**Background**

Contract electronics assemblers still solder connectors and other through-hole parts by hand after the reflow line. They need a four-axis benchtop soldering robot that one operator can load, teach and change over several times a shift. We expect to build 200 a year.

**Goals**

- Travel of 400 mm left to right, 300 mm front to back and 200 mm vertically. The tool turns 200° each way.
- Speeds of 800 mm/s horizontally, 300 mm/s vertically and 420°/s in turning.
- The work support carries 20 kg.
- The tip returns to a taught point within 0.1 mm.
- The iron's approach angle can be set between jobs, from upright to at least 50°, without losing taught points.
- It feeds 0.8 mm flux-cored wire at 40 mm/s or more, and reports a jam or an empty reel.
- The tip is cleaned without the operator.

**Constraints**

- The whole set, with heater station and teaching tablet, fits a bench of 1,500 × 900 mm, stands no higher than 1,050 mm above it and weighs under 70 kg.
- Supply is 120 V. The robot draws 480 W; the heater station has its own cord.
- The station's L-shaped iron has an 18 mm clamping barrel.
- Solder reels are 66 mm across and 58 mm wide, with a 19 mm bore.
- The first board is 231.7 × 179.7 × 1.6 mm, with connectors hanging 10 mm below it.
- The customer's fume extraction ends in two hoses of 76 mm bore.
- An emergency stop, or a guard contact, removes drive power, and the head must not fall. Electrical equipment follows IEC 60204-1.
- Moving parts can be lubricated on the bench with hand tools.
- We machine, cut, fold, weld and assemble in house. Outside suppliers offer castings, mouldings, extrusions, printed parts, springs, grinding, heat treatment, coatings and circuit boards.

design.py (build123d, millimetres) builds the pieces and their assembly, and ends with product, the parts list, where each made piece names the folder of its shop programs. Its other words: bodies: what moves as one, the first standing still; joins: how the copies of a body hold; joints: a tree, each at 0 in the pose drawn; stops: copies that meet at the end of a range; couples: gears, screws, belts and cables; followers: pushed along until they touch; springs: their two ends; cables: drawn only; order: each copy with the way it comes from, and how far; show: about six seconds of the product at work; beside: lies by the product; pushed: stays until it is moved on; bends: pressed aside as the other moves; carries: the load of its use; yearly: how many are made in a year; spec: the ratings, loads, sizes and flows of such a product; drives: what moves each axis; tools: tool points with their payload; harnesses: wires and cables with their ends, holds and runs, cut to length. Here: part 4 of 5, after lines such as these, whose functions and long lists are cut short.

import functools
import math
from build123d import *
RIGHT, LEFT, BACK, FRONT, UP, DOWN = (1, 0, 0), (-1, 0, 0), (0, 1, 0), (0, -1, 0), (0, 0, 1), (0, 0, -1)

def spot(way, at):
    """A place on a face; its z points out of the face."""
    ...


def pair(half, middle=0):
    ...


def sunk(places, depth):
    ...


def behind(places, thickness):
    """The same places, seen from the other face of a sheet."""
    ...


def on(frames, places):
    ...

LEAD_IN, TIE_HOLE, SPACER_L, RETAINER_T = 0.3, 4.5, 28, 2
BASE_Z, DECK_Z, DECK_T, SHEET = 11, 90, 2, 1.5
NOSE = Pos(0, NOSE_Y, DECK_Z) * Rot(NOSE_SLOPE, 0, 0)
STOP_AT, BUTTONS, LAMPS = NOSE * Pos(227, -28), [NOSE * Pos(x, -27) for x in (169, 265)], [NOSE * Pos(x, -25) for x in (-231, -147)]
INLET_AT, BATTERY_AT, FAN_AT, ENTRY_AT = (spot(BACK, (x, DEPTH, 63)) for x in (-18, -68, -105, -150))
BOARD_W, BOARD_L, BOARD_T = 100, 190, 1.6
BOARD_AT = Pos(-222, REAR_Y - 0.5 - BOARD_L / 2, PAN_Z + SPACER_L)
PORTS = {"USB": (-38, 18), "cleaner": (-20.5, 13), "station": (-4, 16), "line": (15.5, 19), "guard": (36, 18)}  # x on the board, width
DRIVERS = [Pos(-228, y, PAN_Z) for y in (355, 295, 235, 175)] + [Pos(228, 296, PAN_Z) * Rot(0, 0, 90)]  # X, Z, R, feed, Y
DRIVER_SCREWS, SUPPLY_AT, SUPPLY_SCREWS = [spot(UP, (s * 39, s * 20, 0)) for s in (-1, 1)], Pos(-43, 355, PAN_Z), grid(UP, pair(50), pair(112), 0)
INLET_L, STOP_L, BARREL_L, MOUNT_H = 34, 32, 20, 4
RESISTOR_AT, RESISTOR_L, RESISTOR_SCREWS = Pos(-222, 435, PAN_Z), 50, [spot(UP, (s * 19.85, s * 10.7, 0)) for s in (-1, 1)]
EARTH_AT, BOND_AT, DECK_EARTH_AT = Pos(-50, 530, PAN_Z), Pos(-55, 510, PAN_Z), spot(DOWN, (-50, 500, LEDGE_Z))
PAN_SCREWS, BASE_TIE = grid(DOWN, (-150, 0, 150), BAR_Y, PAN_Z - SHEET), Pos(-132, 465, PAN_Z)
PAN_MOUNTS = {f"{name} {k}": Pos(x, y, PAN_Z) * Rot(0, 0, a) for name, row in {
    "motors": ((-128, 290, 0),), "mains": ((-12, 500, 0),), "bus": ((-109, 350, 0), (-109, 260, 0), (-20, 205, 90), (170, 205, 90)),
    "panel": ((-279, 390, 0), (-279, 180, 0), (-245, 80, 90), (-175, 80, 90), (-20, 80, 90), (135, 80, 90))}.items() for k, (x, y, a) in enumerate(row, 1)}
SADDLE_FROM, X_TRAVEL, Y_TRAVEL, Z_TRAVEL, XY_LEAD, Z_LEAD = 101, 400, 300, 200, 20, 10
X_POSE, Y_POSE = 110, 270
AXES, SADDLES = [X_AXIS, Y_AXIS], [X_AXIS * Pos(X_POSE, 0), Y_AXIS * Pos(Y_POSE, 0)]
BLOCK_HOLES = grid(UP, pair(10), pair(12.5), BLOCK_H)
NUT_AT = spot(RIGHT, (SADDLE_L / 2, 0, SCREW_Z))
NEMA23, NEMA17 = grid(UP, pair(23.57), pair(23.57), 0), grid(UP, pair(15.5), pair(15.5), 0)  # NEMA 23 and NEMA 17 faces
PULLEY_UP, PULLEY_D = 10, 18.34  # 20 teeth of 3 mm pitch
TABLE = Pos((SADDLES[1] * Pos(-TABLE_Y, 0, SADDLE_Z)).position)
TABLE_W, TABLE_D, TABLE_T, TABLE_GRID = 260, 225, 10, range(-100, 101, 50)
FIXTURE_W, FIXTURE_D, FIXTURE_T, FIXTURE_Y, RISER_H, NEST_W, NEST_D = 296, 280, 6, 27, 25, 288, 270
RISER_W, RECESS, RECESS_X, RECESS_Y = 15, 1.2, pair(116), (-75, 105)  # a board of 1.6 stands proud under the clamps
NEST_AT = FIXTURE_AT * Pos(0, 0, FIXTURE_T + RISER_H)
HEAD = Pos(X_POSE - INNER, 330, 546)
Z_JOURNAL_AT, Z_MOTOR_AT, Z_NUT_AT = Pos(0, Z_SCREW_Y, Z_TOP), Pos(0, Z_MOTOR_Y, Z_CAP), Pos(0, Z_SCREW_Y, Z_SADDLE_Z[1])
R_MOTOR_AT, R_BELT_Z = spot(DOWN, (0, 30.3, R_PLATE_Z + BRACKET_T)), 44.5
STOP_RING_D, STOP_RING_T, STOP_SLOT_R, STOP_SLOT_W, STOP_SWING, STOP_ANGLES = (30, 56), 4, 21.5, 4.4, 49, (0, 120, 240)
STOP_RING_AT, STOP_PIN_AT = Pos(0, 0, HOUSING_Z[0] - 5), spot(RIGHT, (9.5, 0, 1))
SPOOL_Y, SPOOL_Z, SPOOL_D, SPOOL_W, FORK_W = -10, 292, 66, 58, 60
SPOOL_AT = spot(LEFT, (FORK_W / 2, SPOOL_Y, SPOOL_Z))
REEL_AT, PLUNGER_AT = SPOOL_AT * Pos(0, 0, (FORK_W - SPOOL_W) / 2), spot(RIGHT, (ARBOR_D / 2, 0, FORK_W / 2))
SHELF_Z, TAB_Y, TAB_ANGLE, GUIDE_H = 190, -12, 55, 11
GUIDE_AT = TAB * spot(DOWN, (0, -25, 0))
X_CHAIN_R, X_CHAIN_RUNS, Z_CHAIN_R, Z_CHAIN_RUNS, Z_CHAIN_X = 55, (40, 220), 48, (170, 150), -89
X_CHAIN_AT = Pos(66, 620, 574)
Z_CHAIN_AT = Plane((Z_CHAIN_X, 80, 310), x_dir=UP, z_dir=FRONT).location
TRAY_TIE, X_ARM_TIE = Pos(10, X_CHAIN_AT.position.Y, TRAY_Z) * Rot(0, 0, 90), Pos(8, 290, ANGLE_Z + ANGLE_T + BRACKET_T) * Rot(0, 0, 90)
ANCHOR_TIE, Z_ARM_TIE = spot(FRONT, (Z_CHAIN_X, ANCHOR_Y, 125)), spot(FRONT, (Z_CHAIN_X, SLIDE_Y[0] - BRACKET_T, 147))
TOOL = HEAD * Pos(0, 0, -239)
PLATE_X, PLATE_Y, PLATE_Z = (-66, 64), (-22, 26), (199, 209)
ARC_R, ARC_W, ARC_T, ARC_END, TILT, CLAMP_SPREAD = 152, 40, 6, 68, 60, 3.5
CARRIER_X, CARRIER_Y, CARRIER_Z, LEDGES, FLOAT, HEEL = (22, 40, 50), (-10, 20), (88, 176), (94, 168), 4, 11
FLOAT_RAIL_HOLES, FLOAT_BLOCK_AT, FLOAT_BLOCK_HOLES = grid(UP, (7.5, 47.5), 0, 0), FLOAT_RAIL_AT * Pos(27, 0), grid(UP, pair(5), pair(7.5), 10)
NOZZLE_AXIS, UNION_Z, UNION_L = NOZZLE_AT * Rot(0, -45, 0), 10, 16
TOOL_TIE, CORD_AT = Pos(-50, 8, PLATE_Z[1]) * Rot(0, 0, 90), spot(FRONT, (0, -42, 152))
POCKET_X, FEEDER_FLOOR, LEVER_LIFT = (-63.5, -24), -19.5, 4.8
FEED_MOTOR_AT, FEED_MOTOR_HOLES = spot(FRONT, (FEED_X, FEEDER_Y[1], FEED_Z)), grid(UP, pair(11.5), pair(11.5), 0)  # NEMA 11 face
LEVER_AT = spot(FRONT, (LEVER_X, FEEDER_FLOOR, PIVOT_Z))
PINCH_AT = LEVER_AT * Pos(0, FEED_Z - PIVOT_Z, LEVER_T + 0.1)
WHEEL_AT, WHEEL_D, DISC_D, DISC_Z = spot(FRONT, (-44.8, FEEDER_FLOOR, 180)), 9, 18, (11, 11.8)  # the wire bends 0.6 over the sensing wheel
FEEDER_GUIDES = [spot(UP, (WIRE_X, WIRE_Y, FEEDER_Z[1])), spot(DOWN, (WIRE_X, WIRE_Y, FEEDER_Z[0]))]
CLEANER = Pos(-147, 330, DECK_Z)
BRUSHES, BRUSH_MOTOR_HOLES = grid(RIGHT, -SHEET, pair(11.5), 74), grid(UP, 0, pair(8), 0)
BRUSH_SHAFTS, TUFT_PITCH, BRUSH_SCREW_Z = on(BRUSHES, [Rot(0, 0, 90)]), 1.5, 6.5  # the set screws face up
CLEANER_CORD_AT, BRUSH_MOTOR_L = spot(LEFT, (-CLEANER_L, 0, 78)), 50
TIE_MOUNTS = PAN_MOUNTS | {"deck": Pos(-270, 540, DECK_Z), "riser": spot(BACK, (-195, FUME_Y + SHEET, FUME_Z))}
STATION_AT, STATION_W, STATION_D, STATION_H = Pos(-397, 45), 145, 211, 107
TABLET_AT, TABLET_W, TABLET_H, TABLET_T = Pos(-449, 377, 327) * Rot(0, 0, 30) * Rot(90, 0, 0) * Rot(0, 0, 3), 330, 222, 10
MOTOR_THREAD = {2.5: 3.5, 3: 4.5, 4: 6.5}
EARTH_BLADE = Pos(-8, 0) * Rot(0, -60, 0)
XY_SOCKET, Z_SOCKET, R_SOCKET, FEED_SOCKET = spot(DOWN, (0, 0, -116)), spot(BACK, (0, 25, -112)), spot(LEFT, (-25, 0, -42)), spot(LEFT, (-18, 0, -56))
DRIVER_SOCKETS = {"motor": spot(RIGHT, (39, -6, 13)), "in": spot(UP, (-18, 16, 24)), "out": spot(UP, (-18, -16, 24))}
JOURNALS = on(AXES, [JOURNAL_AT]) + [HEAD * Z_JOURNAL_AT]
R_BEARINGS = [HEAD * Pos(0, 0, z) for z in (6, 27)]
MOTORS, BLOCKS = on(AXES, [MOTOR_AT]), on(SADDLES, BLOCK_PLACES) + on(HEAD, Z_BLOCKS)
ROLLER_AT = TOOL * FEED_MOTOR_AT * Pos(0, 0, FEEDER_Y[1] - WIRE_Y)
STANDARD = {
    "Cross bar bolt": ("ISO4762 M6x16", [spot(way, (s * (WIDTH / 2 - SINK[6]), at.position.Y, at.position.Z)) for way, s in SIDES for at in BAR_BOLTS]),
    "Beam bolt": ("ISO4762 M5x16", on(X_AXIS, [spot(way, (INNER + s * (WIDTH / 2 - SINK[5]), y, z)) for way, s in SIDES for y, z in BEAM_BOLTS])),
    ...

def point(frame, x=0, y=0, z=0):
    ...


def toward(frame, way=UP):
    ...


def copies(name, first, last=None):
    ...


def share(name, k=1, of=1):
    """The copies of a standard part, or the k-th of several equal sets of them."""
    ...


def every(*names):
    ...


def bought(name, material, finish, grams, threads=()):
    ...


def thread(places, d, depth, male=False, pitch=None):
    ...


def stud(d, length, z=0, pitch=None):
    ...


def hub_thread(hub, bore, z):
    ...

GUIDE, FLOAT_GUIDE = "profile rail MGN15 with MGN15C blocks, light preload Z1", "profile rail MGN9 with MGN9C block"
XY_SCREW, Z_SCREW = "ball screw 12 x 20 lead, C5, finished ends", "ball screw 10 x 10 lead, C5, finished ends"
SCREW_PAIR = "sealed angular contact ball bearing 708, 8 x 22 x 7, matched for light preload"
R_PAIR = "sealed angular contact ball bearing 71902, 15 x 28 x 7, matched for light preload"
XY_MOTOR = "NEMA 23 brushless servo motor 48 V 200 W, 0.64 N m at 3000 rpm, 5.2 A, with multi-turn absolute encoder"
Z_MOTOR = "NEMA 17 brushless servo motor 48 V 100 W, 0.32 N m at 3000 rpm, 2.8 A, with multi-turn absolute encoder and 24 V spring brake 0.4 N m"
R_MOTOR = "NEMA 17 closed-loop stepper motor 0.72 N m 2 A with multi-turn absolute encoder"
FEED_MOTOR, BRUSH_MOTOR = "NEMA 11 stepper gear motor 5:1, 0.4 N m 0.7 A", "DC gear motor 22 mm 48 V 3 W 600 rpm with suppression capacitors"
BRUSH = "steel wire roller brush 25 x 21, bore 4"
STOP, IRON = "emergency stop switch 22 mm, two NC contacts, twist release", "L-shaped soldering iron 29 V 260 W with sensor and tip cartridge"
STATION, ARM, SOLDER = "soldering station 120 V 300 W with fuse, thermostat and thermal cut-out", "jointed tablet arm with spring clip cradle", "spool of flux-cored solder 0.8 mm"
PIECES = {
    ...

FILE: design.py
    "Bumper": bought("urethane bumper 8 x 10 with M3 stud", "TPU", "#d9a441 plastic", 1, stud(3, 6)),
    "Spacer": bought("hexagon spacer M3 x 28, male-female", "brass", "zinc steel", 5, stud(3, 7) + thread([Pos(0, 0, SPACER_L)], 3, 9)),
    "Thumb screw": bought("knurled thumb screw M3 x 8", "steel", "blackened steel", 4, stud(3, 8)),
    "Shoulder screw, thread lock": bought("shoulder screw 4 x 5, M3", "steel", "stainless steel", 1, stud(3, 4)),
    "Sensing wheel axle, thread lock": bought("shoulder screw 4 x 12, M3", "steel", "stainless steel", 2, stud(3, 4)),
    "Spool plunger": bought("press-in spring plunger 6 x 7 with acetal ball, 6 to 12 N over 1.6 mm", "stainless steel", "stainless steel", 1),
    "Workpiece": bought("through-hole workpiece 232 x 180", "FR4", "#2b2c2b plastic", 220) | {"prop": True},
    "Brake resistor": bought("aluminium-housed braking resistor 10 ohm 50 W with leads", "aluminium", "aluminium", 35),
    "Earth tab": bought("earth tab 6.3 x 0.8 with M4 eye", "brass", "zinc steel", 1),
    "Wrist strap post": bought("earthing post with 4 mm socket and M4 stud", "brass", "zinc steel", 6, stud(4, 6.5)),
    "Tie mount": bought("self-adhesive cable tie mount 12 x 12", "PA6", "white plastic", 1),
    "Emergency stop switch": bought(STOP, "PA6", "#f2cf3c plastic", 25, stud(22, 14, pitch=1)),
    "Emergency stop button": bought(STOP, "PA6", "#c8201e plastic", 10),
    "Stop ring nut": bought("ring nut M22 x 1", "brass", "zinc steel", 12, thread([Pos(0, 0, 6)], 22, 6, pitch=1)),
    "Push button": bought("momentary push button 12 mm 24 V 1 A", "stainless steel", "stainless steel", 10, stud(12, 11, pitch=1)),
    "Lamp": bought("LED panel indicator 8 mm 24 V 0.3 W", "brass", "chrome", 6, stud(8, 11, pitch=1)),
    "Mains inlet": bought("IEC C14 inlet 250 V 10 A with switch, T6.3 A fuse and mains filter", "PA6", "black plastic", 90),
    "Encoder battery holder": bought("panel holder with screw cap and 1/2 AA primary cell 3.6 V 1.2 Ah", "PA6", "black plastic", 18, stud(18, 10, pitch=1)),
    "Holder ring nut": bought("ring nut M18 x 1", "brass", "zinc steel", 5, thread([Pos(0, 0, 4)], 18, 4, pitch=1)),
    "Fan": bought("fan 40 x 10, 24 V 1.5 W", "PBT-GF30", "black plastic", 15),
    "Entry grommet": bought("grommet for a 30 mm hole", "rubber", "black rubber", 3),
    "Cleaner grommet": bought("strain relief grommet for an 8 mm hole", "rubber", "black rubber", 1),
    "Sensor grommet": bought("push-in grommet for an 8 mm hole", "rubber", "black rubber", 0.3),
    "Power supply": bought("enclosed power supply 100-240 V in, 48 V 10.5 A 500 W out", "aluminium", "aluminium", 920),
    "Driver": bought("servo driver 48 V 6 A, 12 A peak, for brushless and stepper motors, CANopen, with dynamic brake, encoder and sensor inputs and brake output", "aluminium", "black paint", 150),
    "X rail": bought(GUIDE, "steel", "steel", 550),
    "Y rail": bought(GUIDE, "steel", "steel", 445),
    "Z rail": bought(GUIDE, "steel", "steel", 339),
    "Rail block": bought(GUIDE, "steel", "steel", 59, thread(BLOCK_HOLES, 3, 4)),
    "Float rail": bought(FLOAT_GUIDE, "steel", "steel", 21),
    "Float block": bought(FLOAT_GUIDE, "steel", "blackened steel", 16, thread(FLOAT_BLOCK_HOLES, 3, 3)),
    "X ball screw": bought(XY_SCREW, "steel", "steel", 440, stud(8, 8, PULLEY_UP, 1)),
    "Y ball screw": bought(XY_SCREW, "steel", "steel", 360, stud(8, 8, PULLEY_UP, 1)),
    "Z ball screw": bought(Z_SCREW, "steel", "steel", 200, stud(8, 8, PULLEY_UP, 1)),
    "Ball nut": bought(XY_SCREW, "steel", "steel", 115),
    "Z ball nut": bought(Z_SCREW, "steel", "steel", 65),
    "Journal bearing inner": {"bought": "BEARING 608"},
    "Journal bearing outer": {"bought": "BEARING 608"},
    "Circlip": bought("circlip DIN 471 8 x 0.8", "spring steel", "blackened steel", 0.2) | {"flexible": True},
    "Fixed bearing inner": bought(SCREW_PAIR, "steel", "steel", 4),
    "Fixed bearing outer": bought(SCREW_PAIR, "steel", "steel", 8),
    "R bearing inner": bought(R_PAIR, "steel", "steel", 6),
    "R bearing outer": bought(R_PAIR, "steel", "steel", 10),
    "Pulley": bought("timing pulley HTD 3M, 20 teeth, bore 6.35", "aluminium", "aluminium", 10, hub_thread(16, 6.35, 3)),
    "Z motor pulley": bought("timing pulley HTD 3M, 20 teeth, bore 5", "aluminium", "aluminium", 11, hub_thread(16, 5, 3)),

    "R motor pulley": bought("timing pulley GT2, 20 teeth, one flange, bore 5", "aluminium", "aluminium", 5, hub_thread(14, 5, 3)),
    "R spindle pulley": bought("timing pulley GT2, 60 teeth, bore 15", "aluminium", "aluminium", 33, hub_thread(26, 15, 6)),
    "Belt": bought("toothed belt HTD 312-3M, 9 wide", "rubber", "black rubber", 7),
    "Z belt": bought("toothed belt HTD 180-3M, 9 wide", "rubber", "black rubber", 4),
    "R belt": bought("toothed belt GT2 146 long, 9 wide", "rubber", "black rubber", 2),
    "XY motor": bought(XY_MOTOR, "steel", "black paint", 950, thread(NEMA23, 4, MOTOR_THREAD[4])),
    "XY rotor": bought(XY_MOTOR, "steel", "steel", 330),
    "Z motor": bought(Z_MOTOR, "steel", "black paint", 640, thread(NEMA17, 3, MOTOR_THREAD[3])),
    "Z rotor": bought(Z_MOTOR, "steel", "steel", 140),
    "R motor": bought(R_MOTOR, "steel", "black paint", 410, thread(NEMA17, 3, MOTOR_THREAD[3])),
    "R rotor": bought(R_MOTOR, "steel", "steel", 130),
    "Feed motor": bought(FEED_MOTOR, "steel", "black paint", 170, thread(FEED_MOTOR_HOLES, 2.5, MOTOR_THREAD[2.5])),
    "Feed motor shaft": bought(FEED_MOTOR, "steel", "steel", 30),
    "Brush motor": bought(BRUSH_MOTOR, "steel", "zinc steel", 65, thread(BRUSH_MOTOR_HOLES, 2.5, 6)),
    "Brush motor shaft": bought(BRUSH_MOTOR, "steel", "steel", 3),
    "Brush": bought(BRUSH, "steel", "steel", 9, hub_thread(11, 4, BRUSH_SCREW_Z)),
    "Bristles": bought(BRUSH, "steel", "steel", 7) | {"flexible": True},
    "Wire sensor": bought("slotted optical sensor 5 V with solder pins", "PC", "black plastic", 2),
    "X cable chain": bought("energy chain 17 x 27 inside, R55, 20 pitch, opening cross bars", "PA6", "black plastic", 150),
    "Z cable chain": bought("energy chain 17 x 27 inside, R48, 20 pitch, opening cross bars", "PA6", "black plastic", 160),
    "Spool": bought(SOLDER, "PS", "white plastic", 35),
    "Solder coil": bought(SOLDER, "tin", "zinc steel", 280),
    "Iron": bought(IRON, "stainless steel", "stainless steel", 115),
    "Iron elbow": bought(IRON, "PPS-GF40", "black plastic", 40, thread(sunk([CORD_AT], 12), 17, 6, True, 1)),
    "Iron plug": bought("M17 circular plug, 6 poles, with coupling ring", "PA6-GF30", "black plastic", 12, thread([Pos(0, 0, -11.5)], 17, 6.5, pitch=1)),
    "Tip cartridge": bought(IRON, "stainless steel", "steel", 18),
    "Fume duct": bought("corrugated extraction hose 76 bore with push-on cuff", "PVC", "black plastic", 170),
    "Hose clip": bought("worm drive hose clip DIN 3017, 70 to 90, 9 wide", "stainless steel", "stainless steel", 22),
    "Heater station": bought(STATION, "steel", "#2a3590 paint", 3950),
    "Station fascia": bought(STATION, "ABS", "#f2cf3c plastic", 40),
    "Station display": bought(STATION, "PC", "#4a2420 plastic", 10),
    "Tablet arm foot": bought(ARM, "steel", "black paint", 400),
    "Tablet lower arm": bought(ARM, "aluminium", "black paint", 500),
    "Tablet upper arm": bought(ARM, "aluminium", "black paint", 750),
    "Tablet cradle": bought(ARM, "ABS", "black plastic", 250),
    "Tablet": bought("touch tablet PC 14 inch", "aluminium", "#141518 plastic", 900),
    **{name: {"bought": size} for name, (size, _) in STANDARD.items()},
}


def screw_body(axis, k):
    return [f"{axis} ball screw-1", *copies("Fixed bearing inner", 2 * k - 1, 2 * k),
            *(f"{name}-{k}" for name in ("Journal bearing inner", "Circlip", "Screw collar", "Journal nut, thread lock", "Pulley", "Journal set screw, thread lock"))]


def saddle_body(k):
    return [f"Saddle-{k}", f"Ball nut-{k}", *copies("Rail block", 4 * k - 3, 4 * k), *share("Flange screw", k, 3),
            *(copy for name in ("Saddle screw", "Saddle dowel", "Rib screw") for copy in share(name, k, 2))]


BODIES = {
    "frame": [],
    "table": saddle_body(2) + every("Table", "Fixture base", "Fixture nest", "Fixture dowel", "Fixture screw", "Riser screw", "Nest dowel", "Workpiece")
    + copies("Fixture riser", 1, 6) + copies("Board clamp", 1, 6) + copies("Thumb screw", 1, 6),
    "carriage": saddle_body(1) + every("X carriage", "X chain arm", "Z chain anchor", "Z body", "Z rail", "Z head support", "Z foot support", "Z slot cover", "Z motor plate", "Z belt cover",
                                       "Z motor", "Z belt", "Z cable chain", "Z rail screw", "Z body screw", "Z support screw", "Z slot cover screw", "Belt cover screw",
                                       "Z body dowel", "Z plate screw, thread lock") + copies("Bearing retainer", 3)
    + copies("Fixed bearing outer", 5, 6) + copies("Journal bearing outer", 3) + copies("Bumper", 1, 2) + copies("Spacer", 7, 8) + copies("Chain bracket screw, thread lock", 1, 4)
    + share("Retainer screw, thread lock", 3, 3) + share("ZR motor screw, thread lock", 1, 2) + share("X chain screw", 2, 2) + share("Z chain screw", 1, 2),
    "slide": every("Z saddle", "Z ball nut", "Z slide plate", "Z chain arm", "Head cover", "Head shelf", "Spool fork", "Spool shaft", "Spool plunger", "Wire guide", "R housing", "R retainer",
                   "R outer spacer", "R motor plate", "R motor", "R belt", "Z saddle screw", "Slide screw", "Head cover screw", "Fork screw", "Fork nut", "Shelf screw", "Guide nut",
                   "Housing screw", "R plate screw", "Slide dowel", "Housing dowel") + copies("Shoulder screw, thread lock", 3, 5)
    + copies("Rail block", 9, 10) + copies("R bearing outer", 1, 2) + copies("Spacer", 9, 12)
    + share("Flange screw", 3, 3) + share("ZR motor screw, thread lock", 2, 2) + share("Z chain screw", 2, 2) + share("Chain bracket screw, thread lock", 3, 3),
    "tool": every("R spindle", "R inner spacer", "R spindle pulley", "Spindle nut, thread lock", "Spindle set screw, thread lock", "Tool plate", "Tool plate screw", "Cable shield", "Shield screw", "Arc plate",
                  "Arc plate screw", "Feeder body", "Feeder lid", "Feeder screw", "Feeder lid screw", "Feed motor", "Feed motor screw", "Shoulder screw, thread lock", "Pinch spring",
                  "Pinch adjusting screw, thread lock", "Wire sensor", "Sensor screw", "Sensor grommet", "Sensing wheel axle, thread lock", "Outlet guide", "Tool plate dowel", "R stop pin")
    + copies("R bearing inner", 1, 2) + copies("Wire guide", 2),
    "carrier": every("Iron carrier", "Tilt washer", "Tilt clamp screw", "Float rail", "Float rail screw", "Float stop screw", "Float spring"),
    "iron": every("Float block", "Iron holder", "Holder screw, thread lock", "Iron clamp screw", "Iron", "Iron elbow", "Iron plug", "Tip cartridge",
                  "Nozzle rod", "Nozzle clamp", "Nozzle", "Nozzle union", "Rod set screw") + copies("Thumb screw", 7, 8),
    "X screw": screw_body("X", 1), "Y screw": screw_body("Y", 2), "Z screw": screw_body("Z", 3),
    "X rotor": ["XY rotor-1", "Pulley-4", "Motor set screw, thread lock-1"], "Y rotor": ["XY rotor-2", "Pulley-5", "Motor set screw, thread lock-2"],
    "Z rotor": ["Z rotor-1", "Z motor pulley-1", "Motor set screw, thread lock-3"], "R rotor": ["R rotor-1", "R motor pulley-1", "Motor set screw, thread lock-4"],
    "feed roller": every("Feed motor shaft", "Feed roller", "Roller set screw, thread lock"),
    "pinch lever": ["Pinch lever-1", "Shoulder screw, thread lock-2", "Release pin-1"], "pinch roller": ["Pinch roller-1"], "spool": every("Spool", "Solder coil"),
    "sensing wheel": ["Sensing wheel-1"], "stop ring": ["R stop ring-1"],
    **{f"brush {k}": [f"Brush motor shaft-{k}", f"Brush-{k}", f"Bristles-{k}", f"Brush set screw, thread lock-{k}"] for k in (1, 2)},
}


def joint(name, kind, parent, child, frame, way=UP, **more):
    return {"name": name, "type": kind, "on": parent, "moves": child, "at": point(frame), "axis": toward(frame, way), **more}


JOINTS = [
    # The ranges of X, Y, Z and R are soft limits; buffers stand 2 to 3 mm beyond those of X, Y and Z, and the stop ring 5 degrees beyond that of R.
    # After a flat cell or an unplugged motor, each axis creeps to its stop at low current, and takes its zero from the encoder's angle within that turn.
    # Over the cleaner and the fixture the program, not a stop, keeps Z short of its end
    joint("X", "slide", "frame", "carriage", SADDLES[0] * NUT_AT, range=[SADDLE_FROM - X_POSE, SADDLE_FROM + X_TRAVEL - X_POSE], flexes="X cable chain-1"),
    joint("Y", "slide", "frame", "table", SADDLES[1] * NUT_AT, range=[SADDLE_FROM - Y_POSE, SADDLE_FROM + Y_TRAVEL - Y_POSE]),
    joint("Z", "slide", "carriage", "slide", HEAD * Z_NUT_AT, DOWN, range=[0, Z_TRAVEL], flexes="Z cable chain-1"),
    joint("R", "hinge", "slide", "tool", R_BEARINGS[0], range=[-200, 200]),
    joint("stop ring", "hinge", "slide", "stop ring", HEAD * STOP_RING_AT, range=[-STOP_SWING, STOP_SWING]),
    joint("tilt", "hinge", "tool", "carrier", TOOL * Pos(0, PLATE_Y[1]), BACK, range=[0, TILT], holds_by=["Iron carrier-1", "Arc plate-1"]),
    joint("float", "slide", "carrier", "iron", TOOL * FLOAT_BLOCK_AT, RIGHT, range=[0, FLOAT]),
    joint("feed", "hinge", "tool", "feed roller", ROLLER_AT, DOWN),
    joint("pinch lever", "hinge", "tool", "pinch lever", TOOL * LEVER_AT, DOWN, range=[0, LEVER_LIFT]),
    joint("pinch roller", "hinge", "pinch lever", "pinch roller", TOOL * PINCH_AT),
    joint("sensing wheel", "hinge", "tool", "sensing wheel", TOOL * WHEEL_AT, DOWN),
    joint("spool", "hinge", "slide", "spool", HEAD * SPOOL_AT),  # the wire pulls it round against the plunger's drag
    *(joint(f"{axis} screw", "hinge", parent, f"{axis} screw", at) for axis, parent, at in zip("XYZ", ("frame", "frame", "carriage"), JOURNALS)),
    *(joint(f"{axis} rotor", "hinge", parent, f"{axis} rotor", at) for axis, parent, at in zip("XYZR", ("frame", "frame", "carriage", "slide"), MOTORS + on(HEAD, [Z_MOTOR_AT, R_MOTOR_AT]))),
    *(joint(f"brush {k}", "hinge", "frame", f"brush {k}", CLEANER * at) for k, at in enumerate(BRUSHES, 1)),
]

COUPLES = [
    {"follows": "X screw", "drive": "X", "ratio": 360 / XY_LEAD, "between": ["X ball screw-1", "Ball nut-1"], "unit": True},
    {"follows": "Y screw", "drive": "Y", "ratio": 360 / XY_LEAD, "between": ["Y ball screw-1", "Ball nut-2"], "unit": True},
    {"follows": "Z screw", "drive": "Z", "ratio": 360 / Z_LEAD, "between": ["Z ball screw-1", "Z ball nut-1"], "unit": True},
    {"follows": "X rotor", "drive": "X screw", "between": ["Pulley-4", "Pulley-1"], "belt": "Belt-1"},
    {"follows": "Y rotor", "drive": "Y screw", "between": ["Pulley-5", "Pulley-2"], "belt": "Belt-2"},
    {"follows": "Z rotor", "drive": "Z screw", "between": ["Z motor pulley-1", "Pulley-3"], "belt": "Z belt-1"},
    {"follows": "R rotor", "drive": "R", "between": ["R motor pulley-1", "R spindle pulley-1"], "belt": "R belt-1"},
    {"follows": "pinch roller", "drive": "feed", "between": ["Pinch roller-1", "Feed roller-1"], "friction": True},  # the wire between them does most of the driving
]

# The screws are 90% efficient. X and Y: 160 N at 800 mm/s is 0.57 N m at 2400 rpm, 4.6 A against 25 V of back EMF, and 3.5 A from the 48 V rail.
# Z: 140 N at 300 mm/s is 0.25 N m at 1800 rpm, 2.2 A, and 1.4 A from the rail with its brake. Peak is twice that, for the tenths of a second of a ramp.
# The steppers of R (3 to 1) and the feed are rated at about half their holding torque; R's turns at 210 rpm.
DRIVES = [
    {"joint": "X", "by": ["XY motor-1", "XY rotor-1"], "rated": 160, "peak": 320, "speed": 800},
    {"joint": "Y", "by": ["XY motor-2", "XY rotor-2"], "rated": 160, "peak": 320, "speed": 800},
    {"joint": "Z", "by": ["Z motor-1", "Z rotor-1"], "rated": 140, "peak": 270, "speed": 300, "brake": True},
    {"joint": "R", "by": ["R motor-1", "R rotor-1"], "rated": 1, "peak": 1.8, "speed": 420},
    {"joint": "feed", "by": ["Feed motor-1", "Feed motor shaft-1"], "rated": 0.2, "peak": 0.4, "speed": 360},
    *({"joint": f"brush {k}", "by": [f"Brush motor-{k}", f"Brush motor shaft-{k}"], "rated": 0.02, "peak": 0.06, "speed": 3600} for k in (1, 2)),
]

JOINS = [
    # Clinch nuts and studs in stainless sheet are of the hardened stainless kind
    *([copy, sheet, "press"] for nuts, sheet in (
        (every("Pan nut") + copies("Earth stud", 1, 2), "Bottom pan-1"), (copies("Panel nut", 1, 2), "Lamp panel-1"), (copies("Panel nut", 3, 5), "Control panel-1"),
        (every("Inlet nut"), "Rear panel-1"), (every("Deck nut") + ["Earth stud-3"], "Deck-1"), (every("Tray nut"), "Chain tray-1"), (every("Fork nut"), "Spool fork-1"),
        (every("Stand nut"), "Cleaner stand-1"), (every("Chassis nut"), "Cleaner chassis-1"), (every("Hood nut"), "Cleaner hood-1"), (every("Catch box nut"), "Catch box-1"),
        (share("Saddle dowel", 1, 2), "Saddle-1"), (share("Saddle dowel", 2, 2), "Saddle-2"), (every("Fixture dowel"), "Table-1"), (every("Nest dowel"), "Fixture base-1"),
        (share("Side plate dowel", 1, 2), "Left side plate-1"), (share("Side plate dowel", 2, 2), "Right side plate-1"), (["Bed dowel-1"], "Rear cross bar-1"), (["Bed dowel-2"], "Front cross bar-1"),
        (every("Z body dowel"), "Z body-1"), (every("Slide dowel"), "Z saddle-1"), (every("Housing dowel"), "R housing-1"), (every("Tool plate dowel"), "Tool plate-1"),
        (every("R stop pin"), "R spindle-1"), (every("Spool plunger"), "Spool shaft-1")) for copy in nuts),
    *([f"Circlip-{k}", f"{axis} ball screw-1", "snap"] for k, axis in enumerate("XYZ", 1)),
    *([f"Tie mount-{k}", sheet, "glue"] for k, sheet in enumerate(["Bottom pan-1"] * len(PAN_MOUNTS) + every("Deck", "Fume plate"), 1)),
    ["Slot edging-1", "Deck-1", "glue"],
    *([f"Buffer-{k}", f"Bearing support-{k}", "glue"] for k in range(1, 5)),
    ["Nozzle union-1", "Nozzle-1", "crimp"],
    *([f"Fume collar-{k}", "Fume plate-1", "weld"] for k in (1, 2)),
    *([f"Fume duct-{k}", f"Fume collar-{k}", "press"] for k in (1, 2)),
    *([f"Hose clip-{k}", f"Fume duct-{k}", "clamp"] for k in (1, 2)),
    ["Iron-1", "Iron holder-1", "clamp"], ["Tablet-1", "Tablet cradle-1", "clamp"],
]


# ---- Order of assembly

def put(names, way=None, travel=40):
    names = [names] if isinstance(names, str) else names
    return [{"put": names, "from": list(way), "travel": travel} if way else {"put": names}]


def fit(*names):
    """Standard parts go in along their own axes, one step for each direction."""
    steps = []
    for batch in names:
        ways = {}
        for copy in share(batch) if isinstance(batch, str) else batch:
            name, k = copy.rsplit("-", 1)
            ways.setdefault(tuple(toward(STANDARD[name][1][int(k) - 1])), []).append(copy)
        size = STANDARD[name][0]
        length = float(size.split("x")[1]) if size.startswith(("ISO4762", "ISO7380", "ISO4026", "ISO2338")) else 0
        for way, group in ways.items():
            steps += put(group, way, length + 8 if length else 26 if size.startswith("ISO4035") else 3 if size.startswith("CLINCH") else 12)
    return steps


def unit(name, steps, way, travel=40):
    return [{"group": name, "steps": steps}, *put("@" + name, way, travel)]


def guided(names, *moves):
    return [{"put": names, "path": [list(move) for move in moves]}]


def looped(belt):  # the endless belt is dropped over the pulleys' open ends
    return [{"put": [belt], "in_place": "threaded"}]


def bearing(name, k, way, travel=60):
    return put([f"{name} bearing inner-{k}", f"{name} bearing outer-{k}"], way, travel)


def journal_steps(k, retainer, way):
    return (bearing("Fixed", 2 * k - 1, way) + bearing("Fixed", 2 * k, way) + put(retainer, way) + fit(share("Retainer screw, thread lock", k, 3))
            + put(f"Screw collar-{k}", way) + fit(share("Journal nut, thread lock", k, 3)) + put(f"Pulley-{k}", way) + fit(share("Journal set screw, thread lock", k, 3)))


def slide_steps(axis, k, profile):
    near, far, side = (toward(AXES[k - 1], way) for way in (LEFT, RIGHT, BACK))
    drive = (put(f"Saddle-{k}") + fit(share("Saddle dowel", k, 2)) + put([f"{axis} ball screw-1", f"Ball nut-{k}"], far, 300) + fit(share("Flange screw", k, 3))
             + unit(f"{axis} fixed support", put(f"Bearing support-{2 * k - 1}") + put(f"Buffer-{2 * k - 1}", far), near, 60)
             + journal_steps(k, f"Bearing retainer-{k}", near)
             + unit(f"{axis} floating support", put(f"Bearing support-{2 * k}") + put(f"Buffer-{2 * k}", near), far) + bearing("Journal", k, far) + put(f"Circlip-{k}", far))
    return (put(profile) + put(copies(f"{axis} rail", 1, 2), UP, 60) + fit(f"{axis} rail screw") + put(copies("Rail block", 4 * k - 3, 4 * k), near, 300)
            + unit(f"{axis} screw drive", drive, UP, 60) + fit(share("Saddle screw", k, 2), share("Support screw", k, 2))
            + put(f"Motor bracket-{k}", side) + fit(share("Bracket screw, thread lock", k, 2)) + put([f"XY motor-{k}", f"XY rotor-{k}"], far, 80) + fit(share("XY motor screw, thread lock", k, 2))
            + put(f"Pulley-{k + 3}", near) + fit(share("Motor set screw, thread lock", k, 4)) + looped(f"Belt-{k}"))


Z_STEPS = (
    put("Z body-1") + fit("Z body dowel") + put("Z rail-1", FRONT) + fit("Z rail screw") + put(copies("Rail block", 9, 10), UP, 130)
    + unit("Z saddle", put("Z saddle-1") + fit("Slide dowel"), FRONT) + fit("Z saddle screw") + put(every("Z ball screw", "Z ball nut"), UP, 340) + fit(share("Flange screw", 3, 3))
    + unit("Z head", put("Z head support-1") + put("Bumper-2", DOWN), UP, 70)
    + unit("Z foot", put("Z foot support-1") + put("Bumper-1", UP) + bearing("Journal", 3, UP), DOWN) + put("Circlip-3", DOWN) + fit("Z support screw")
    + journal_steps(3, "Bearing retainer-3", UP) + put("Z motor plate-1", UP) + fit("Z plate screw, thread lock")
    + put(every("Z motor", "Z rotor"), DOWN, 30) + fit(share("ZR motor screw, thread lock", 1, 2))
    + put("Z motor pulley-1", UP) + fit(share("Motor set screw, thread lock", 3, 4)) + put(copies("Spacer", 7, 8), UP) + looped("Z belt-1")
    + put("Z slot cover-1", DOWN, 360) + fit("Z slot cover screw") + put("Z belt cover-1", UP) + fit("Belt cover screw"))

# The belt is laid round the spindle's pulley first. The motor's pulley dips into its loop, and the plate is drawn back and screwed down from above.
R_STEPS = (
    put("R housing-1") + fit("Housing dowel") + put("R stop ring-1", DOWN) + put(copies("Shoulder screw, thread lock", 3, 5), DOWN) + put("Z slide plate-1", BACK) + fit("Housing screw")
    + bearing("R", 1, UP) + put(every("R outer spacer", "R inner spacer"), UP) + bearing("R", 2, UP) + put("R retainer-1", UP) + put(copies("Spacer", 9, 12), UP)
    + unit("spindle", put("R spindle-1") + fit("R stop pin"), DOWN, 70) + put("R spindle pulley-1", UP) + fit("Spindle nut, thread lock", "Spindle set screw, thread lock") + looped("R belt-1")
    + unit("R drive", put("R motor plate-1") + put(every("R motor", "R rotor"), UP) + fit(share("ZR motor screw, thread lock", 2, 2))
           + put("R motor pulley-1", DOWN) + fit(share("Motor set screw, thread lock", 4, 4)), UP)[:1]
    + guided(["@R drive"], (0, 0, 12.5), (0, -10, 0), (0, 0, 12), (0, -70, 0)) + fit("R plate screw"))

FEEDER_STEPS = (
    put("Feeder body-1") + put("Sensor grommet-1", LEFT) + unit("feed drive", put(every("Feed motor", "Feed motor shaft")) + put("Feed roller-1", FRONT) + fit("Roller set screw, thread lock"), BACK)
    + fit("Feed motor screw")
    + [{"group": "lever", "steps": put("Pinch lever-1") + put("Pinch roller-1", FRONT) + put(["Shoulder screw, thread lock-2", "Release pin-1"], FRONT)}]
    + guided(["@lever"], (0.7, 0, 0), (0, -40, 0)) + put("Shoulder screw, thread lock-1", FRONT) + put("Pinch spring-1", RIGHT) + fit("Pinch adjusting screw, thread lock")
    + put(every("Wire sensor", "Sensing wheel"), FRONT) + fit("Sensor screw") + put("Sensing wheel axle, thread lock-1", FRONT)
    + put("Wire guide-2", UP) + put("Outlet guide-1", DOWN))

IRON_STEPS = (
    put("Iron carrier-1") + put(every("Float rail", "Float block"), LEFT) + fit("Float rail screw") + put("Iron holder-1", LEFT) + fit("Holder screw, thread lock")
    + put("Float spring-1", LEFT) + fit("Float stop screw") + put(every("Iron", "Iron elbow", "Tip cartridge"), UP, 130) + fit("Iron clamp screw")
    + put("Nozzle rod-1", DOWN) + put("Thumb screw-7", FRONT)
    + unit("nozzle", put("Nozzle clamp-1") + unit("nozzle tube", put("Nozzle-1") + put("Nozzle union-1", toward(NOZZLE_AXIS)), toward(NOZZLE_AXIS), 50) + put("Thumb screw-8", FRONT), DOWN) + fit("Rod set screw"))

CLEANER_STEPS = (
    put("Cleaner stand-1") + fit("Stand nut") + unit("cleaner chassis", put("Cleaner chassis-1") + fit("Chassis nut") + put("Cleaner grommet-1", LEFT), UP) + fit("Chassis screw")
    + [step for k in (1, 2) for step in [{"put": [f"Brush motor-{k}", f"Brush motor shaft-{k}"], "path": [[-16, 0, 0], [0, 0, 50]]}]] + fit("Brush motor screw")
    + unit("brushes", put(["Brush-1", "Bristles-1"]) + put(["Brush-2", "Bristles-2"], BACK), RIGHT) + fit("Brush set screw, thread lock"))

ORDER = (
    # Cross bars and beam go onto the dowels of the left side plate, and the right one closes the frame.
    put("Left side plate-1") + fit(share("Side plate dowel", 1, 2)) + put(every("Front cross bar", "Rear cross bar"), RIGHT) + fit(share("Cross bar bolt", 1, 2), "Bed dowel")
    + unit("X slide", slide_steps("X", 1, "Beam-1"), RIGHT) + fit(share("Beam bolt", 1, 2))
    + unit("right side", put("Right side plate-1") + fit(share("Side plate dowel", 2, 2)), RIGHT) + fit(share("Cross bar bolt", 2, 2), share("Beam bolt", 2, 2))
    + unit("pan", put("Bottom pan-1") + fit("Pan nut") + put(copies("Earth stud", 1, 2), DOWN) + put(copies("Tie mount", 1, len(PAN_MOUNTS)), UP), DOWN)
    + fit("Pan screw") + put(copies("Foot", 1, 4), DOWN)
    + put(copies("Deck ledge", 1, 2), UP) + fit("Ledge screw") + put("Front ledge-1", UP) + fit("Front ledge screw")
    + unit("lamp panel", put("Lamp panel-1") + fit(copies("Panel nut", 1, 2)) + put(copies("Lamp", 1, 2), toward(NOSE)) + fit("Lamp nut"), FRONT, 80)
    + unit("control panel", put("Control panel-1") + fit(copies("Panel nut", 3, 5)) + put(copies("Push button", 1, 2), toward(NOSE)) + fit("Button nut")
           + put(every("Emergency stop switch", "Emergency stop button"), toward(NOSE)) + put("Stop ring nut-1", toward(NOSE, DOWN)), FRONT, 80)
    + fit("Panel top screw", "Panel bottom screw")
    + unit("Y slide", slide_steps("Y", 2, "Y bed-1"), UP, 80) + put(share("Bed bolt"), UP, 100)
    + put("Power supply-1", UP, 80) + put(share("Supply screw"), UP, 100) + put(copies("Driver", 1, 5), UP, 80) + fit("Driver screw")
    + put("Brake resistor-1", UP, 80) + put(share("Resistor screw"), UP, 100) + put(copies("Spacer", 1, 6), UP) + put("Motion board-1", UP, 60) + put(share("Board screw"), UP, 100)
    + unit("rear panel", put("Rear panel-1") + fit("Inlet nut") + put(every("Mains inlet", "Encoder battery holder", "Entry grommet"), BACK, 50) + fit("Inlet screw")
           + put(every("Holder ring nut", "Fan"), FRONT) + fit("Fan screw", "Fan nut"), BACK, 50) + fit("Rear panel screw")
    + put(every("Beam cover", "Beam front cover", "X slot cover"), UP) + fit("Beam cover screw", share("Slot cover screw", 1, 2)) + put("Belt guard-1", BACK, 150) + fit("Guard screw")
    + unit("tray", put("Chain tray-1") + fit("Tray nut"), BACK) + fit("Tray screw")
    + put("X carriage-1", UP) + fit(share("Rib screw", 1, 2)) + unit("Z slide", Z_STEPS, FRONT, 80) + fit("Z body screw")
    + unit("R unit", R_STEPS, FRONT) + fit("Slide screw")
    + put("X chain arm-1", UP) + put("Z chain anchor-1", BACK) + put("Z chain arm-1", FRONT) + fit("Chain bracket screw, thread lock")
    + put("X cable chain-1", UP) + fit("X chain screw") + put("Z cable chain-1", LEFT, 60)
    + guided(share("Z chain screw", 1, 2), (0, -30, 0), (-60, 0, 0)) + fit(share("Z chain screw", 2, 2))
    + unit("shelf", put("Head shelf-1") + put("Wire guide-1", toward(GUIDE_AT)) + fit("Guide nut"), FRONT) + fit("Shelf screw")
    + unit("fork", put("Spool fork-1") + fit("Fork nut"), FRONT) + fit("Fork screw")
    + unit("tool plate", put("Tool plate-1") + fit("Tool plate dowel") + unit("feeder", FEEDER_STEPS, DOWN) + fit("Feeder screw") + put("Cable shield-1", FRONT) + fit("Shield screw")
           + put("Arc plate-1", BACK) + fit("Arc plate screw"), DOWN) + fit("Tool plate screw")
    + unit("iron unit", IRON_STEPS, FRONT, 60) + fit("Tilt washer", "Tilt clamp screw") + put("Iron plug-1", FRONT)
    + unit("fume intake", put("Fume plate-1") + put(copies("Fume collar", 1, 2), BACK) + put(f"Tie mount-{len(TIE_MOUNTS)}", BACK), BACK) + fit("Fume plate screw")
    + put("Wrist strap post-1", RIGHT) + put(every("Heater station", "Station fascia", "Station display"), UP)
    + put(copies("Earth nut", 1, 2), UP, 100) + put("Feeder lid-1", FRONT, 20) + fit("Feeder lid screw") + put("Head cover-1", FRONT, 120) + fit("Head cover screw")
    + put(every("Spool", "Solder coil"), UP, 80) + unit("arbor", put("Spool shaft-1") + put("Spool plunger-1", toward(SPOOL_AT * PLUNGER_AT)), toward(SPOOL_AT), 90)
    + unit("deck", put("Deck-1") + fit("Deck nut") + put(["Slot edging-1", "Earth stud-3", f"Tie mount-{len(PAN_MOUNTS) + 1}"], UP) + put("Earth tab-1", DOWN) + fit(["Earth nut-3"]), UP)
    + fit("Deck screw", "Blanking screw") + put("Y slot cover-1", UP) + fit(share("Slot cover screw", 2, 2))
    + put("Cleaner seat-1", UP) + fit("Seat screw") + unit("cleaner", CLEANER_STEPS, UP) + fit("Stand screw")
    + unit("hood", put("Cleaner hood-1") + fit("Hood nut"), UP, 70) + fit("Hood screw")
    + unit("catch box", put("Catch box-1") + fit("Catch box nut") + put("Catch lid-1", UP) + fit("Catch lid screw"), RIGHT)[:1]
    + guided(["@catch box"], (35, 0, 0), (0, 0, 70)) + put("Thumb screw-9", FRONT) + put("Thumb screw-10", BACK)
    + unit("table", put("Table-1") + fit("Fixture dowel"), UP) + fit(share("Rib screw", 2, 2)) + unit(
        "fixture", put("Fixture base-1") + fit("Nest dowel") + put(copies("Fixture riser", 1, 6), UP) + put("Fixture nest-1", UP) + fit("Riser screw"), UP)
    + fit("Fixture screw") + put("Workpiece-1", UP) + put(copies("Board clamp", 1, 6), UP) + put(copies("Thumb screw", 1, 6), UP)
    + [step for k in (1, 2) for step in unit(f"duct {k}", put(f"Fume duct-{k}") + put(f"Hose clip-{k}", FRONT), BACK)]
    + put(every("Tablet arm foot", "Tablet lower arm", "Tablet upper arm", "Tablet cradle"), UP) + put("Tablet-1", toward(TABLET_AT, LEFT), 300))


# ================================================================ Wiring
# Rails
#   Mains   100-240 V, fuse T6.3 A in the inlet -> power supply. The heater station has its own cord: 120 V, 300 W.
#   +48V    power supply, 48 V 10.5 A -> board J1, fuse 12 A; 9.3 A with all axes at rated force and full speed. Its 0 V is earthed.
#   VM1     48 V behind the force-guided stop relays K1 and K2: 5.6 A to the X, Z, R and feed drivers (J2, fuse 7 A).
#   VM2     likewise: 3.5 A to Y (J3, fuse 5 A), 0.13 A to the brushes (J9, fuse 1 A). Both rails charge through 22 ohm, which K3 then bridges.
#           Above 53 V a chopper turns braking energy (9 J a stop) into the 10 ohm 50 W resistor (J14).
#   +24L    24 V 0.3 A from a converter, fuse 1 A: relay coils, buttons, lamps, fan; from it 5 V and 3.3 V on the board.
#   BAT     3.6 V cell, 0.1 mA (J7), behind a diode and 1.5 k: the encoders count turns without power. The board measures the cell.
#   Heater  29 V from the station, 9 A while it heats up; the cord's 1.25 mm2 cores lose 0.9 V.
#   Earth   inlet -> a stud of its own in the pan; a second stud bonds the supply, its 0 V and the deck. Pan, cross bars and rear panel
#           are screwed together zinc on zinc; the motor cables earth the beam and the head.
#           The table and the front panels have no lead of their own: no mains comes near them.
# Loads and senders
#   X servo and encoder            Driver-1, 6 A    Head harness, X cable; after a stop or a trip, X and Y brake on shorted windings
#   Z servo, encoder and brake     Driver-2, 6 A    Head harness, Z cable; the driver gives the brake 24 V, and it closes when VM1 drops
#   R stepper and encoder          Driver-3, 6 A    Head harness, R cable
#   Feed stepper and wire sensor   Driver-4, 6 A    Head harness, feed cable
#   Y servo and encoder            Driver-5, 6 A    Y motor harness
#   Iron and its thermocouple      heater station   Head harness, iron cord, plugged at both ends; ready and sleep by the Station link (J10)
#   Brush motors                   board J9         Cleaner harness
#   Emergency stop                 board J4         Panel harness: one contact feeds the coil of K1, the other that of K2
#   Guard or line stop             board J13        in series with both stop contacts; linked where no guard is fitted
#   Start, reset, lamps            board J4, J5     Panel harness; K1 and K2 hold themselves, and only a fresh press of reset pulls them in
#   Fan                            board J6         Fan harness

OPEN_BASE = "Heater station-1"  # the last piece before the head cover and the deck


def end(copy, by, at, row=RIGHT, **more):
    return {"on": copy, "by": by, "at": point(at), "out": toward(at), "row": toward(at, row), **more}


def socket(ref, **more):
    return {"board": "Motion board-1", "ref": ref, **more}


def tie(copy, at, along, bundle):
    return {"tie": copy, "at": point(at, z=bundle / 2), "along": list(along)}


def mount(name, along, bundle):
    return tie(f"Tie mount-{list(TIE_MOUNTS).index(name) + 1}", TIE_MOUNTS[name] * Pos(0, 0, MOUNT_H), along, bundle)


def terminal(x):
    return end("Power supply-1", "fork", SUPPLY_AT * spot(BACK, (x, 101, 18))) | {"row": list(UP)}


def eye(stud, at, way, lift=0):
    return {"on": stud, "by": "ring M4", "at": point(at, z=lift), "out": list(way), "row": toward(at)}


def lead(name, a, b, via, wires=(), cable=None, cover=None, after=OPEN_BASE, holds=None):
    """A harness from one end to another."""
    run = ["a", *via, "b"]
    return {"name": name, "after": after, "ends": {"a": a, "b": b}, "holds": holds or {}, "runs": [{"via": run, "cover": cover} if cover else run],
            "wires": [[net, f"a.{i}", f"b.{j}", size, amps] for net, i, j, size, amps in wires], "cables": [{**cable, "from": "a", "to": "b"}] if cable else []}


def cable(kind, d, cores, a="a", b="b"):
    return {"kind": f"{len(cores)}x{kind}", "d": d, "from": a, "to": b, "cores": [[net, str(k), str(k), colour, amps] for k, (net, colour, amps) in enumerate(cores, 1)]}


def motor_cable(axis, d, amps, size, more, a="a", b="b"):
    """An encoder's data pair is twisted and has a screen of its own, whose drain wire ends on a pin."""
    phases = [(net, f"{colour} {size} mm2", amps) for net, colour in (SERVO if axis in "XYZ" else STEPPER)]
    kind = "0.08 screened robot cable" + " with a screened twisted pair" * (more != SENSOR)
    return cable(kind, d, [(net if net == "PE" else f"{axis}_{net}", *rest) for net, *rest in phases + more], a, b)


def driver(k, which="motor", columns=6, **more):
    return end(f"Driver-{k}", f"Micro-Fit 2x{columns if which == 'motor' else 3}", DRIVERS[k - 1] * DRIVER_SOCKETS[which], keyed="by label and by length", **more)


def bus(rail, amps):
    return [(rail, 1, 1, "AWG18 red", amps), ("GND", 4, 4, "AWG18 black", amps), ("CANH", 2, 2, "AWG26 yellow", 0.05), ("CANL", 5, 5, "AWG26 green", 0.05), ("BAT", 3, 3, "AWG26 violet", 0.01)]


def power_cord(name, copy, at, far, length):
    return lead(name, end(copy, "C13", at), {"by": "open", "at": list(far), "out": list(FRONT)}, [length], cable={"kind": "3x0.75 mains cord", "d": 6.5, "amps": 4.8}, after="Tablet-1")


SERVO, STEPPER = [("U", "black"), ("V", "red"), ("W", "blue")], [("A+", "black"), ("A-", "green"), ("B+", "red"), ("B-", "blue")]
ENCODER = [("PE", "green-yellow 0.34 mm2", 0), ("5V", "brown", 0.1), ("0V", "white", 0.1), ("D+", "pink", 0.02), ("D-", "grey", 0.02), ("SCREEN", "clear", 0), ("BAT", "violet", 0.01)]
BRAKE, SENSOR = [("BRAKE+", "orange", 0.25), ("BRAKE-", "yellow", 0.25)], [("5V", "brown", 0.03), ("0V", "white", 0.03), ("WIRE", "pink", 0.01)]
IRON_CORES = [("HEAT+", "red 1.25 mm2", 9), ("HEAT-", "black 1.25 mm2", 9), ("TC+", "yellow", 0.01), ("TC-", "white", 0.01), ("TC_SCREEN", "clear", 0), ("TIP_EARTH", "green 0.25 mm2", 0)]
STATION_REAR = {name: STATION_AT * spot(BACK, (x, STATION_D, 30)) for name, x in (("mains", -45), ("iron", 5), ("link", 45))}
X_CHAIN_L = round(math.pi * X_CHAIN_R + 2 * X_CHAIN_AT.position.X - TRAY_TIE.position.X - (HEAD * X_ARM_TIE).position.X)
Z_CHAIN_L = round(math.pi * Z_CHAIN_R + 2 * Z_CHAIN_AT.position.Z - ANCHOR_TIE.position.Z - Z_ARM_TIE.position.Z)

HARNESSES = [
    {"name": "Head", "after": OPEN_BASE,
     "ends": {"dx": driver(1), "dz": driver(2), "dr": driver(3), "df": driver(4),
              "x": end("XY motor-1", "Micro-Fit 2x6", MOTORS[0] * XY_SOCKET), "z": end("Z motor-1", "Micro-Fit 2x6", HEAD * Z_MOTOR_AT * Z_SOCKET),
              "r": end("R motor-1", "Micro-Fit 2x6", HEAD * R_MOTOR_AT * R_SOCKET), "feed": end("Feed motor-1", "Micro-Fit 2x4", TOOL * FEED_MOTOR_AT * FEED_SOCKET),
              "sensor": end("Wire sensor-1", "solder", TOOL * WHEEL_AT * spot(LEFT, (-16, 0, 4.5)), pitch=1),
              "iron": end("Iron elbow-1", "M17 6", TOOL * CORD_AT, drawn="Iron plug-1"), "station": end("Heater station-1", "M17 6", STATION_REAR["iron"])},
     "holds": {"base": tie("Bottom pan-1", BASE_TIE, BACK, 15.5), "fore": mount("motors 1", BACK, 8.2), "rear": mount("riser", UP, 17.5),
               "tray": tie("Chain tray-1", TRAY_TIE, RIGHT, 14), "carriage": tie("X chain arm-1", HEAD * X_ARM_TIE, RIGHT, 14),
               "anchor": tie("Z chain anchor-1", HEAD * ANCHOR_TIE, UP, 10.8), "slide": tie("Z chain arm-1", HEAD * Z_ARM_TIE, UP, 10.8),
               "tool": tie("Tool plate-1", TOOL * TOOL_TIE, RIGHT, 9), "fork": {"at": [-175, 650, 450], "along": list(UP)}},
     "runs": [["dx", 145, "base"], ["dz", 205, [-138, 335, 24], "base"], ["dr", 95, "fore"], ["df", 150, [-135, 215, 22], "fore"], ["fore", 180, "base"],
              ["station", 790, [-392, 420, 2.3], [-370, 680, 2.3], [-260, 725, 10], [-198, 675, 130], "rear"],
              {"via": ["base", 375, point(ENTRY_AT, z=-20), point(ENTRY_AT, z=15), [-185, 660, 130], "rear", 210, "fork", 230, [-110, 625, 515], "tray"], "cover": "braid"},
              ["fork", 310, [-150, 655, 500], [-85, 650, 525], "x"], {"via": ["tray", X_CHAIN_L, "carriage"], "chain": True},
              ["carriage", 245, [-215, 595, 640], [-195, 555, 720], "z"], ["carriage", 230, [-235, 580, 640], [-262, 505, 635], "anchor"],
              {"via": ["anchor", Z_CHAIN_L, "slide"], "chain": True}, ["slide", 79, [-254, 363, 661], "r"],
              # The tool's loop hangs wide, so that R turns 200 degrees each way
              {"via": ["slide", 410, [-318, 345, 600], [-285, 338, 525], "tool"], "cover": "spiral"},
              ["tool", 195, point(TOOL, -30, 35, 213), point(TOOL, -65, 62, 205), point(TOOL, -100, 50, 180), "feed"],
              {"via": ["feed", 100, point(TOOL, -85, 10, 172), point(TOOL, -70, -24, 180), "sensor"], "cover": "sleeve"},
              ["tool", 320, point(TOOL, -27, -25, 215), point(TOOL, -55, -80, 190), point(TOOL, -20, -95, 152), "iron"]],
     "wires": [[f"feed_{net}", f"feed.{k + 4}", f"sensor.{k}", f"AWG28 {colour}", amps] for k, (net, colour, amps) in enumerate(SENSOR, 1)],
     "cables": [motor_cable("X", 7, 4.6, 0.75, ENCODER, "dx", "x"), motor_cable("Z", 6.5, 2.2, 0.34, ENCODER + BRAKE, "dz", "z"), motor_cable("R", 5.5, 2, 0.25, ENCODER, "dr", "r"),
                motor_cable("feed", 4, 0.7, 0.14, SENSOR, "df", "feed"), cable("0.14 silicone robot cable with a screened twisted thermocouple pair", 5.8, IRON_CORES, "station", "iron")]},
    lead("Y motor", driver(5), end("XY motor-2", "Micro-Fit 2x6", MOTORS[1] * XY_SOCKET), [110], cable=motor_cable("Y", 7, 4.6, 0.75, ENCODER)),
    lead("Driver bus", socket("J2", keyed="J2 and J3 are wired alike", amps=6.5), driver(1, "in", amps=6.5), [65], bus("VM1", 5.6), cover="twisted"),  # Micro-Fit contacts for AWG18
    *(lead(f"Driver link {k}", driver(k, "out"), driver(k + 1, "in"), [55], bus("VM1", amps), cover="twisted") for k, amps in enumerate((2.1, 0.7, 0.2), 1)),
    lead("Y driver bus", socket("J3", keyed="J2 and J3 are wired alike"), driver(5, "in"), [170, [-160, 395, 72], "t1", 92, "t2", 120, "t3", 192, "t4", 125, [210, 250, 64]], bus("VM2", 3.5), cover="twisted",
         holds={f"t{k}": mount(f"bus {k}", way, 4.4) for k, way in enumerate((FRONT, FRONT, RIGHT, RIGHT), 1)}),
    {"name": "Panel", "after": OPEN_BASE,
     "ends": {"controls": socket("J4"), "lamps": socket("J5"), "stop": end("Emergency stop switch-1", "ferrule", behind([STOP_AT], STOP_L)[0], pitch=4.5),
              **{f"button {k}": end(f"Push button-{k}", "solder", at, pitch=5) for k, at in enumerate(behind(BUTTONS, BARREL_L), 1)},
              **{f"lamp {k}": end(f"Lamp-{k}", "lead", at, pitch=2) for k, at in enumerate(behind(LAMPS, BARREL_L), 1)}},
     "holds": {f"t{k}": mount(f"panel {k}", way, bundle) for k, (way, bundle) in enumerate(((FRONT, 5.8), (FRONT, 5.8), (RIGHT, 5.8), (RIGHT, 5.3), (RIGHT, 4.8), (RIGHT, 4.8)), 1)},
     "runs": [["controls", 105, [-274, 445, 66], "t1"], ["lamps", 120, [-279, 465, 58], "t1"], {"via": ["t1", 212, "t2", 135, [-279, 125, 44], "t3", 72, "t4", 157, "t5", 157, "t6"], "cover": "ties"},
              ["t3", 85, [-228, 45, 35], "lamp 1"], ["t4", 90, [-147, 45, 35], "lamp 2"], ["t6", 90, [167, 50, 35], "button 1"], ["t6", 125, [212, 45, 26], "stop"], ["t6", 175, [255, 60, 30], "button 2"]],
     "wires": [*([net, f"controls.{pin}", to, f"AWG24 {colour}", 0.03] for pin, (net, to, colour) in enumerate((
         ("+24L", "stop.1", "red"), ("+24L", "stop.3", "red"), ("+24L", "button 1.1", "red"), ("+24L", "button 2.1", "red"),
         ("STOP1", "stop.2", "yellow"), ("STOP2", "stop.4", "orange"), ("START", "button 1.2", "white"), ("RESET", "button 2.2", "blue")), 1)),
         *(wire for k in (1, 2) for wire in (["+24L", f"lamps.{2 * k - 1}", f"lamp {k}.1", "AWG24 red", 0.02], [f"LAMP{k}", f"lamps.{2 * k}", f"lamp {k}.2", "AWG24 black", 0.02]))]},
    {"name": "Mains", "after": OPEN_BASE,
     "ends": {"live": end("Mains inlet-1", "spade 4.8", INLET_AT * spot(DOWN, (14, 0, -INLET_L))), "neutral": end("Mains inlet-1", "spade 4.8", INLET_AT * spot(DOWN, (2, 0, -INLET_L))),
              "l": terminal(38), "n": terminal(28.5)},
     "holds": {"pair": mount("mains 1", FRONT, 4.4)},  # tied down, an end that comes off reaches only earthed metal
     "runs": [["live", 70, "pair"], ["neutral", 70, "pair"], ["l", 40, "pair"], ["n", 40, "pair"]],
     "wires": [["L", "live.1", "l.1", "0.75 mm2 brown 600 V", 4.8], ["N", "neutral.1", "n.1", "0.75 mm2 blue 600 V", 4.8]]},
    *(lead(name, a, b, via, [("PE", 1, 1, "1 mm2 green-yellow", 0)]) for name, a, b, via in (
        ("Earth", end("Mains inlet-1", "spade 4.8", INLET_AT * spot(DOWN, (-12, 0, -INLET_L))), eye("Earth stud-1", EARTH_AT, RIGHT), [70]),
        ("Supply earth", terminal(19), eye("Earth stud-2", BOND_AT, RIGHT), [60]),
        ("0 V earth", terminal(0), eye("Earth stud-2", BOND_AT, FRONT, 2), [42]),
        ("Deck earth", eye("Earth stud-2", BOND_AT, LEFT, 1), end("Earth tab-1", "spade 6.3", DECK_EARTH_AT * EARTH_BLADE * Pos(0.4, 0, 10), BACK), [150, [-115, 520, 40]]))),
    {"name": "48 V", "after": OPEN_BASE, "ends": {"plus": terminal(-28.5), "minus": terminal(-9.5), "board": socket("J1", amps=13)},  # high-current Mini-Fit contacts
     "runs": [["plus", 140, [-100, 484, 50], [-160, 484, 78], "board"], ["minus", 160, [-90, 492, 50], [-160, 487, 78], "board"]],
     "wires": [["+48V", "plus.1", "board.1", "AWG16 red", 9.3], ["GND", "minus.1", "board.2", "AWG16 black", 9.3]]},
    lead("Brake resistor", socket("J14"), end("Brake resistor-1", "lead", RESISTOR_AT * spot(RIGHT, (RESISTOR_L / 2, 0, 9)), pitch=4), [125, [-165, 415, 70], [-158, 432, 35]],
         [("DUMP", 1, 1, "AWG20 red silicone", 1), ("DUMP_RET", 2, 2, "AWG20 black silicone", 1)]),
    {"name": "Guard link", "after": "Tablet-1",
     "ends": {"plug": socket("J13"), **{f"link {k}": {"by": "splice", "at": point(BOARD_AT, x, BOARD_L / 2 + 45, 6), "along": list(BACK)} for k, x in enumerate(pair(-5, PORTS["guard"][0]), 1)}},
     "runs": [["plug", 37, f"link {k}"] for k in (1, 2)],
     "wires": [[net, f"plug.{2 * k - 2 + pin}", f"link {k}.1", "AWG22 yellow", 0.02] for k in (1, 2) for pin, net in ((1, f"STOP{k}"), (2, f"GUARD{k}>STOP{k}"))]},

    lead("Fan", socket("J6"), end("Fan-1", "lead", FAN_AT * spot(DOWN, (-9, 18.5, -SHEET - 10)), pitch=1.2), [125, [-150, 540, 78], [-115, 550, 58]],
         [("+24L", 1, 1, "AWG26 red", 0.07), ("GND", 2, 2, "AWG26 black", 0.07)], cover="twisted"),
    lead("Battery", socket("J7"), end("Encoder battery holder-1", "solder", behind([BATTERY_AT], INLET_L)[0], pitch=8), [145, [-150, 522, 76], [-90, 530, 70]],
         [("CELL", 1, 1, "AWG26 red", 0.01), ("GND", 2, 2, "AWG26 black", 0.01)], cover="twisted"),
    {"name": "Cleaner", "after": "Stand screw-1",
     "ends": {"board": socket("J9", fitted_in_place=True), **{f"m{k}": end(f"Brush motor-{k}", "solder", CLEANER * at, pitch=8) for k, at in enumerate(behind(BRUSHES, BRUSH_MOTOR_L), 1)}},
     "holds": {"grip": {"by": "Cleaner grommet-1", "at": point(CLEANER * CLEANER_CORD_AT, z=-SHEET / 2), "along": list(RIGHT)}, "deck": mount("deck", FRONT, 3.6)},
     "runs": [{"via": ["board", 150, [-250, 622, 75], [-268, 595, 98], "deck", 285, [-272, 400, 96], [-262, 340, 150], "grip"], "cover": "sleeve"}, ["grip", 30, "m1"], ["grip", 30, "m2"]],
     "wires": [[net, f"board.{2 * pin + k - 2}", f"m{k}.{pin if k == 1 else 3 - pin}", f"AWG26 {colour}", 0.07] for k in (1, 2) for pin, net, colour in ((1, "BRUSH", "red"), (2, "BRUSH_RET", "black"))]},
    lead("Station link", socket("J10"), end("Heater station-1", "M8 4", STATION_REAR["link"]), [600, [-260, 690, 10], [-345, 620, 2], [-352, 400, 2]], after="Tablet-1",
         cable=cable("0.14 cable", 4, [("HOT", "brown", 0.01), ("HOT_RET", "white", 0.01), ("SLEEP", "blue", 0.01), ("SLEEP_RET", "black", 0.01)])),
    lead("Tablet", socket("J8"), end("Tablet-1", "USB-C", TABLET_AT * spot(FRONT, (135, -TABLET_H / 2, -TABLET_T / 2))), [450, [-290, 650, 25], [-322, 590, 2], [-322, 490, 20]], after="Tablet-1",
         cable={"kind": "USB cable", "d": 4, "amps": 0.1}),
    lead("Tablet cord", end("Tablet-1", "barrel", TABLET_AT * spot(FRONT, (-135, -TABLET_H / 2, -TABLET_T / 2))), {"by": "open", "at": [-630, 470, 1.8], "out": list(FRONT)},
         [275, [-580, 345, 80], [-620, 410, 12]], after="Tablet-1", cable={"kind": "2x0.5 DC cord", "d": 3.5, "amps": 2}),  # it runs on over the bench's edge to the tablet's own mains adapter
    power_cord("Robot cord", "Mains inlet-1", INLET_AT * Pos(9, 0, 3), (-9, 770, 3.3), 155),
    power_cord("Station cord", "Heater station-1", STATION_REAR["mains"], (-442, 770, 3.3), 490),
]


def tube(*stations):
    return {"d": 3, "finish": "white plastic", "through": [[body, point(at), toward(at, way)] for body, at, way in stations]}


GUIDE_TIP = Pos(0, 0, GUIDE_H)
TUBES = [
    tube(("slide", HEAD * GUIDE_AT * GUIDE_TIP, UP), ("slide", HEAD * Pos(-90, -60, 115), (-0.75, 0, -0.66)), ("tool", TOOL * Pos(-190, -45, 235), DOWN),
         ("tool", TOOL * Pos(-110, -35, 218), (0.9, 0, 0.44)), ("tool", TOOL * FEEDER_GUIDES[0] * GUIDE_TIP, DOWN)),
    tube(("tool", TOOL * FEEDER_GUIDES[1] * GUIDE_TIP, UP), ("iron", TOOL * NOZZLE_AXIS * Pos(0, 0, UNION_Z + UNION_L), DOWN)),
    {"d": 0.8, "finish": "zinc steel", "through": [["slide", point(HEAD, 0, SPOOL_Y + 21.4, SPOOL_Z), list(DOWN)], ["slide", point(HEAD * GUIDE_AT, z=-13), toward(GUIDE_AT)]]},
]

WORK_Z = round((TOOL.position - NEST_AT.position).Z - FIXTURE_T + RECESS - BOARD_T, 1)

product = {
    "name": "Four-axis benchtop soldering robot",
    "yearly": 200,
    "pieces": PIECES, "bodies": BODIES, "joins": JOINS, "joints": JOINTS, "couples": COUPLES, "drives": DRIVES,
    "tools": [{"on": "Tip cartridge-1", "at": point(TOOL), "payload_kg": 0.6},  # it carries nothing: weight and spring press it on the joint with 4.5 to 6 N
              {"on": "Table-1", "at": point(TABLE, z=TABLE_T), "payload_kg": 20}],
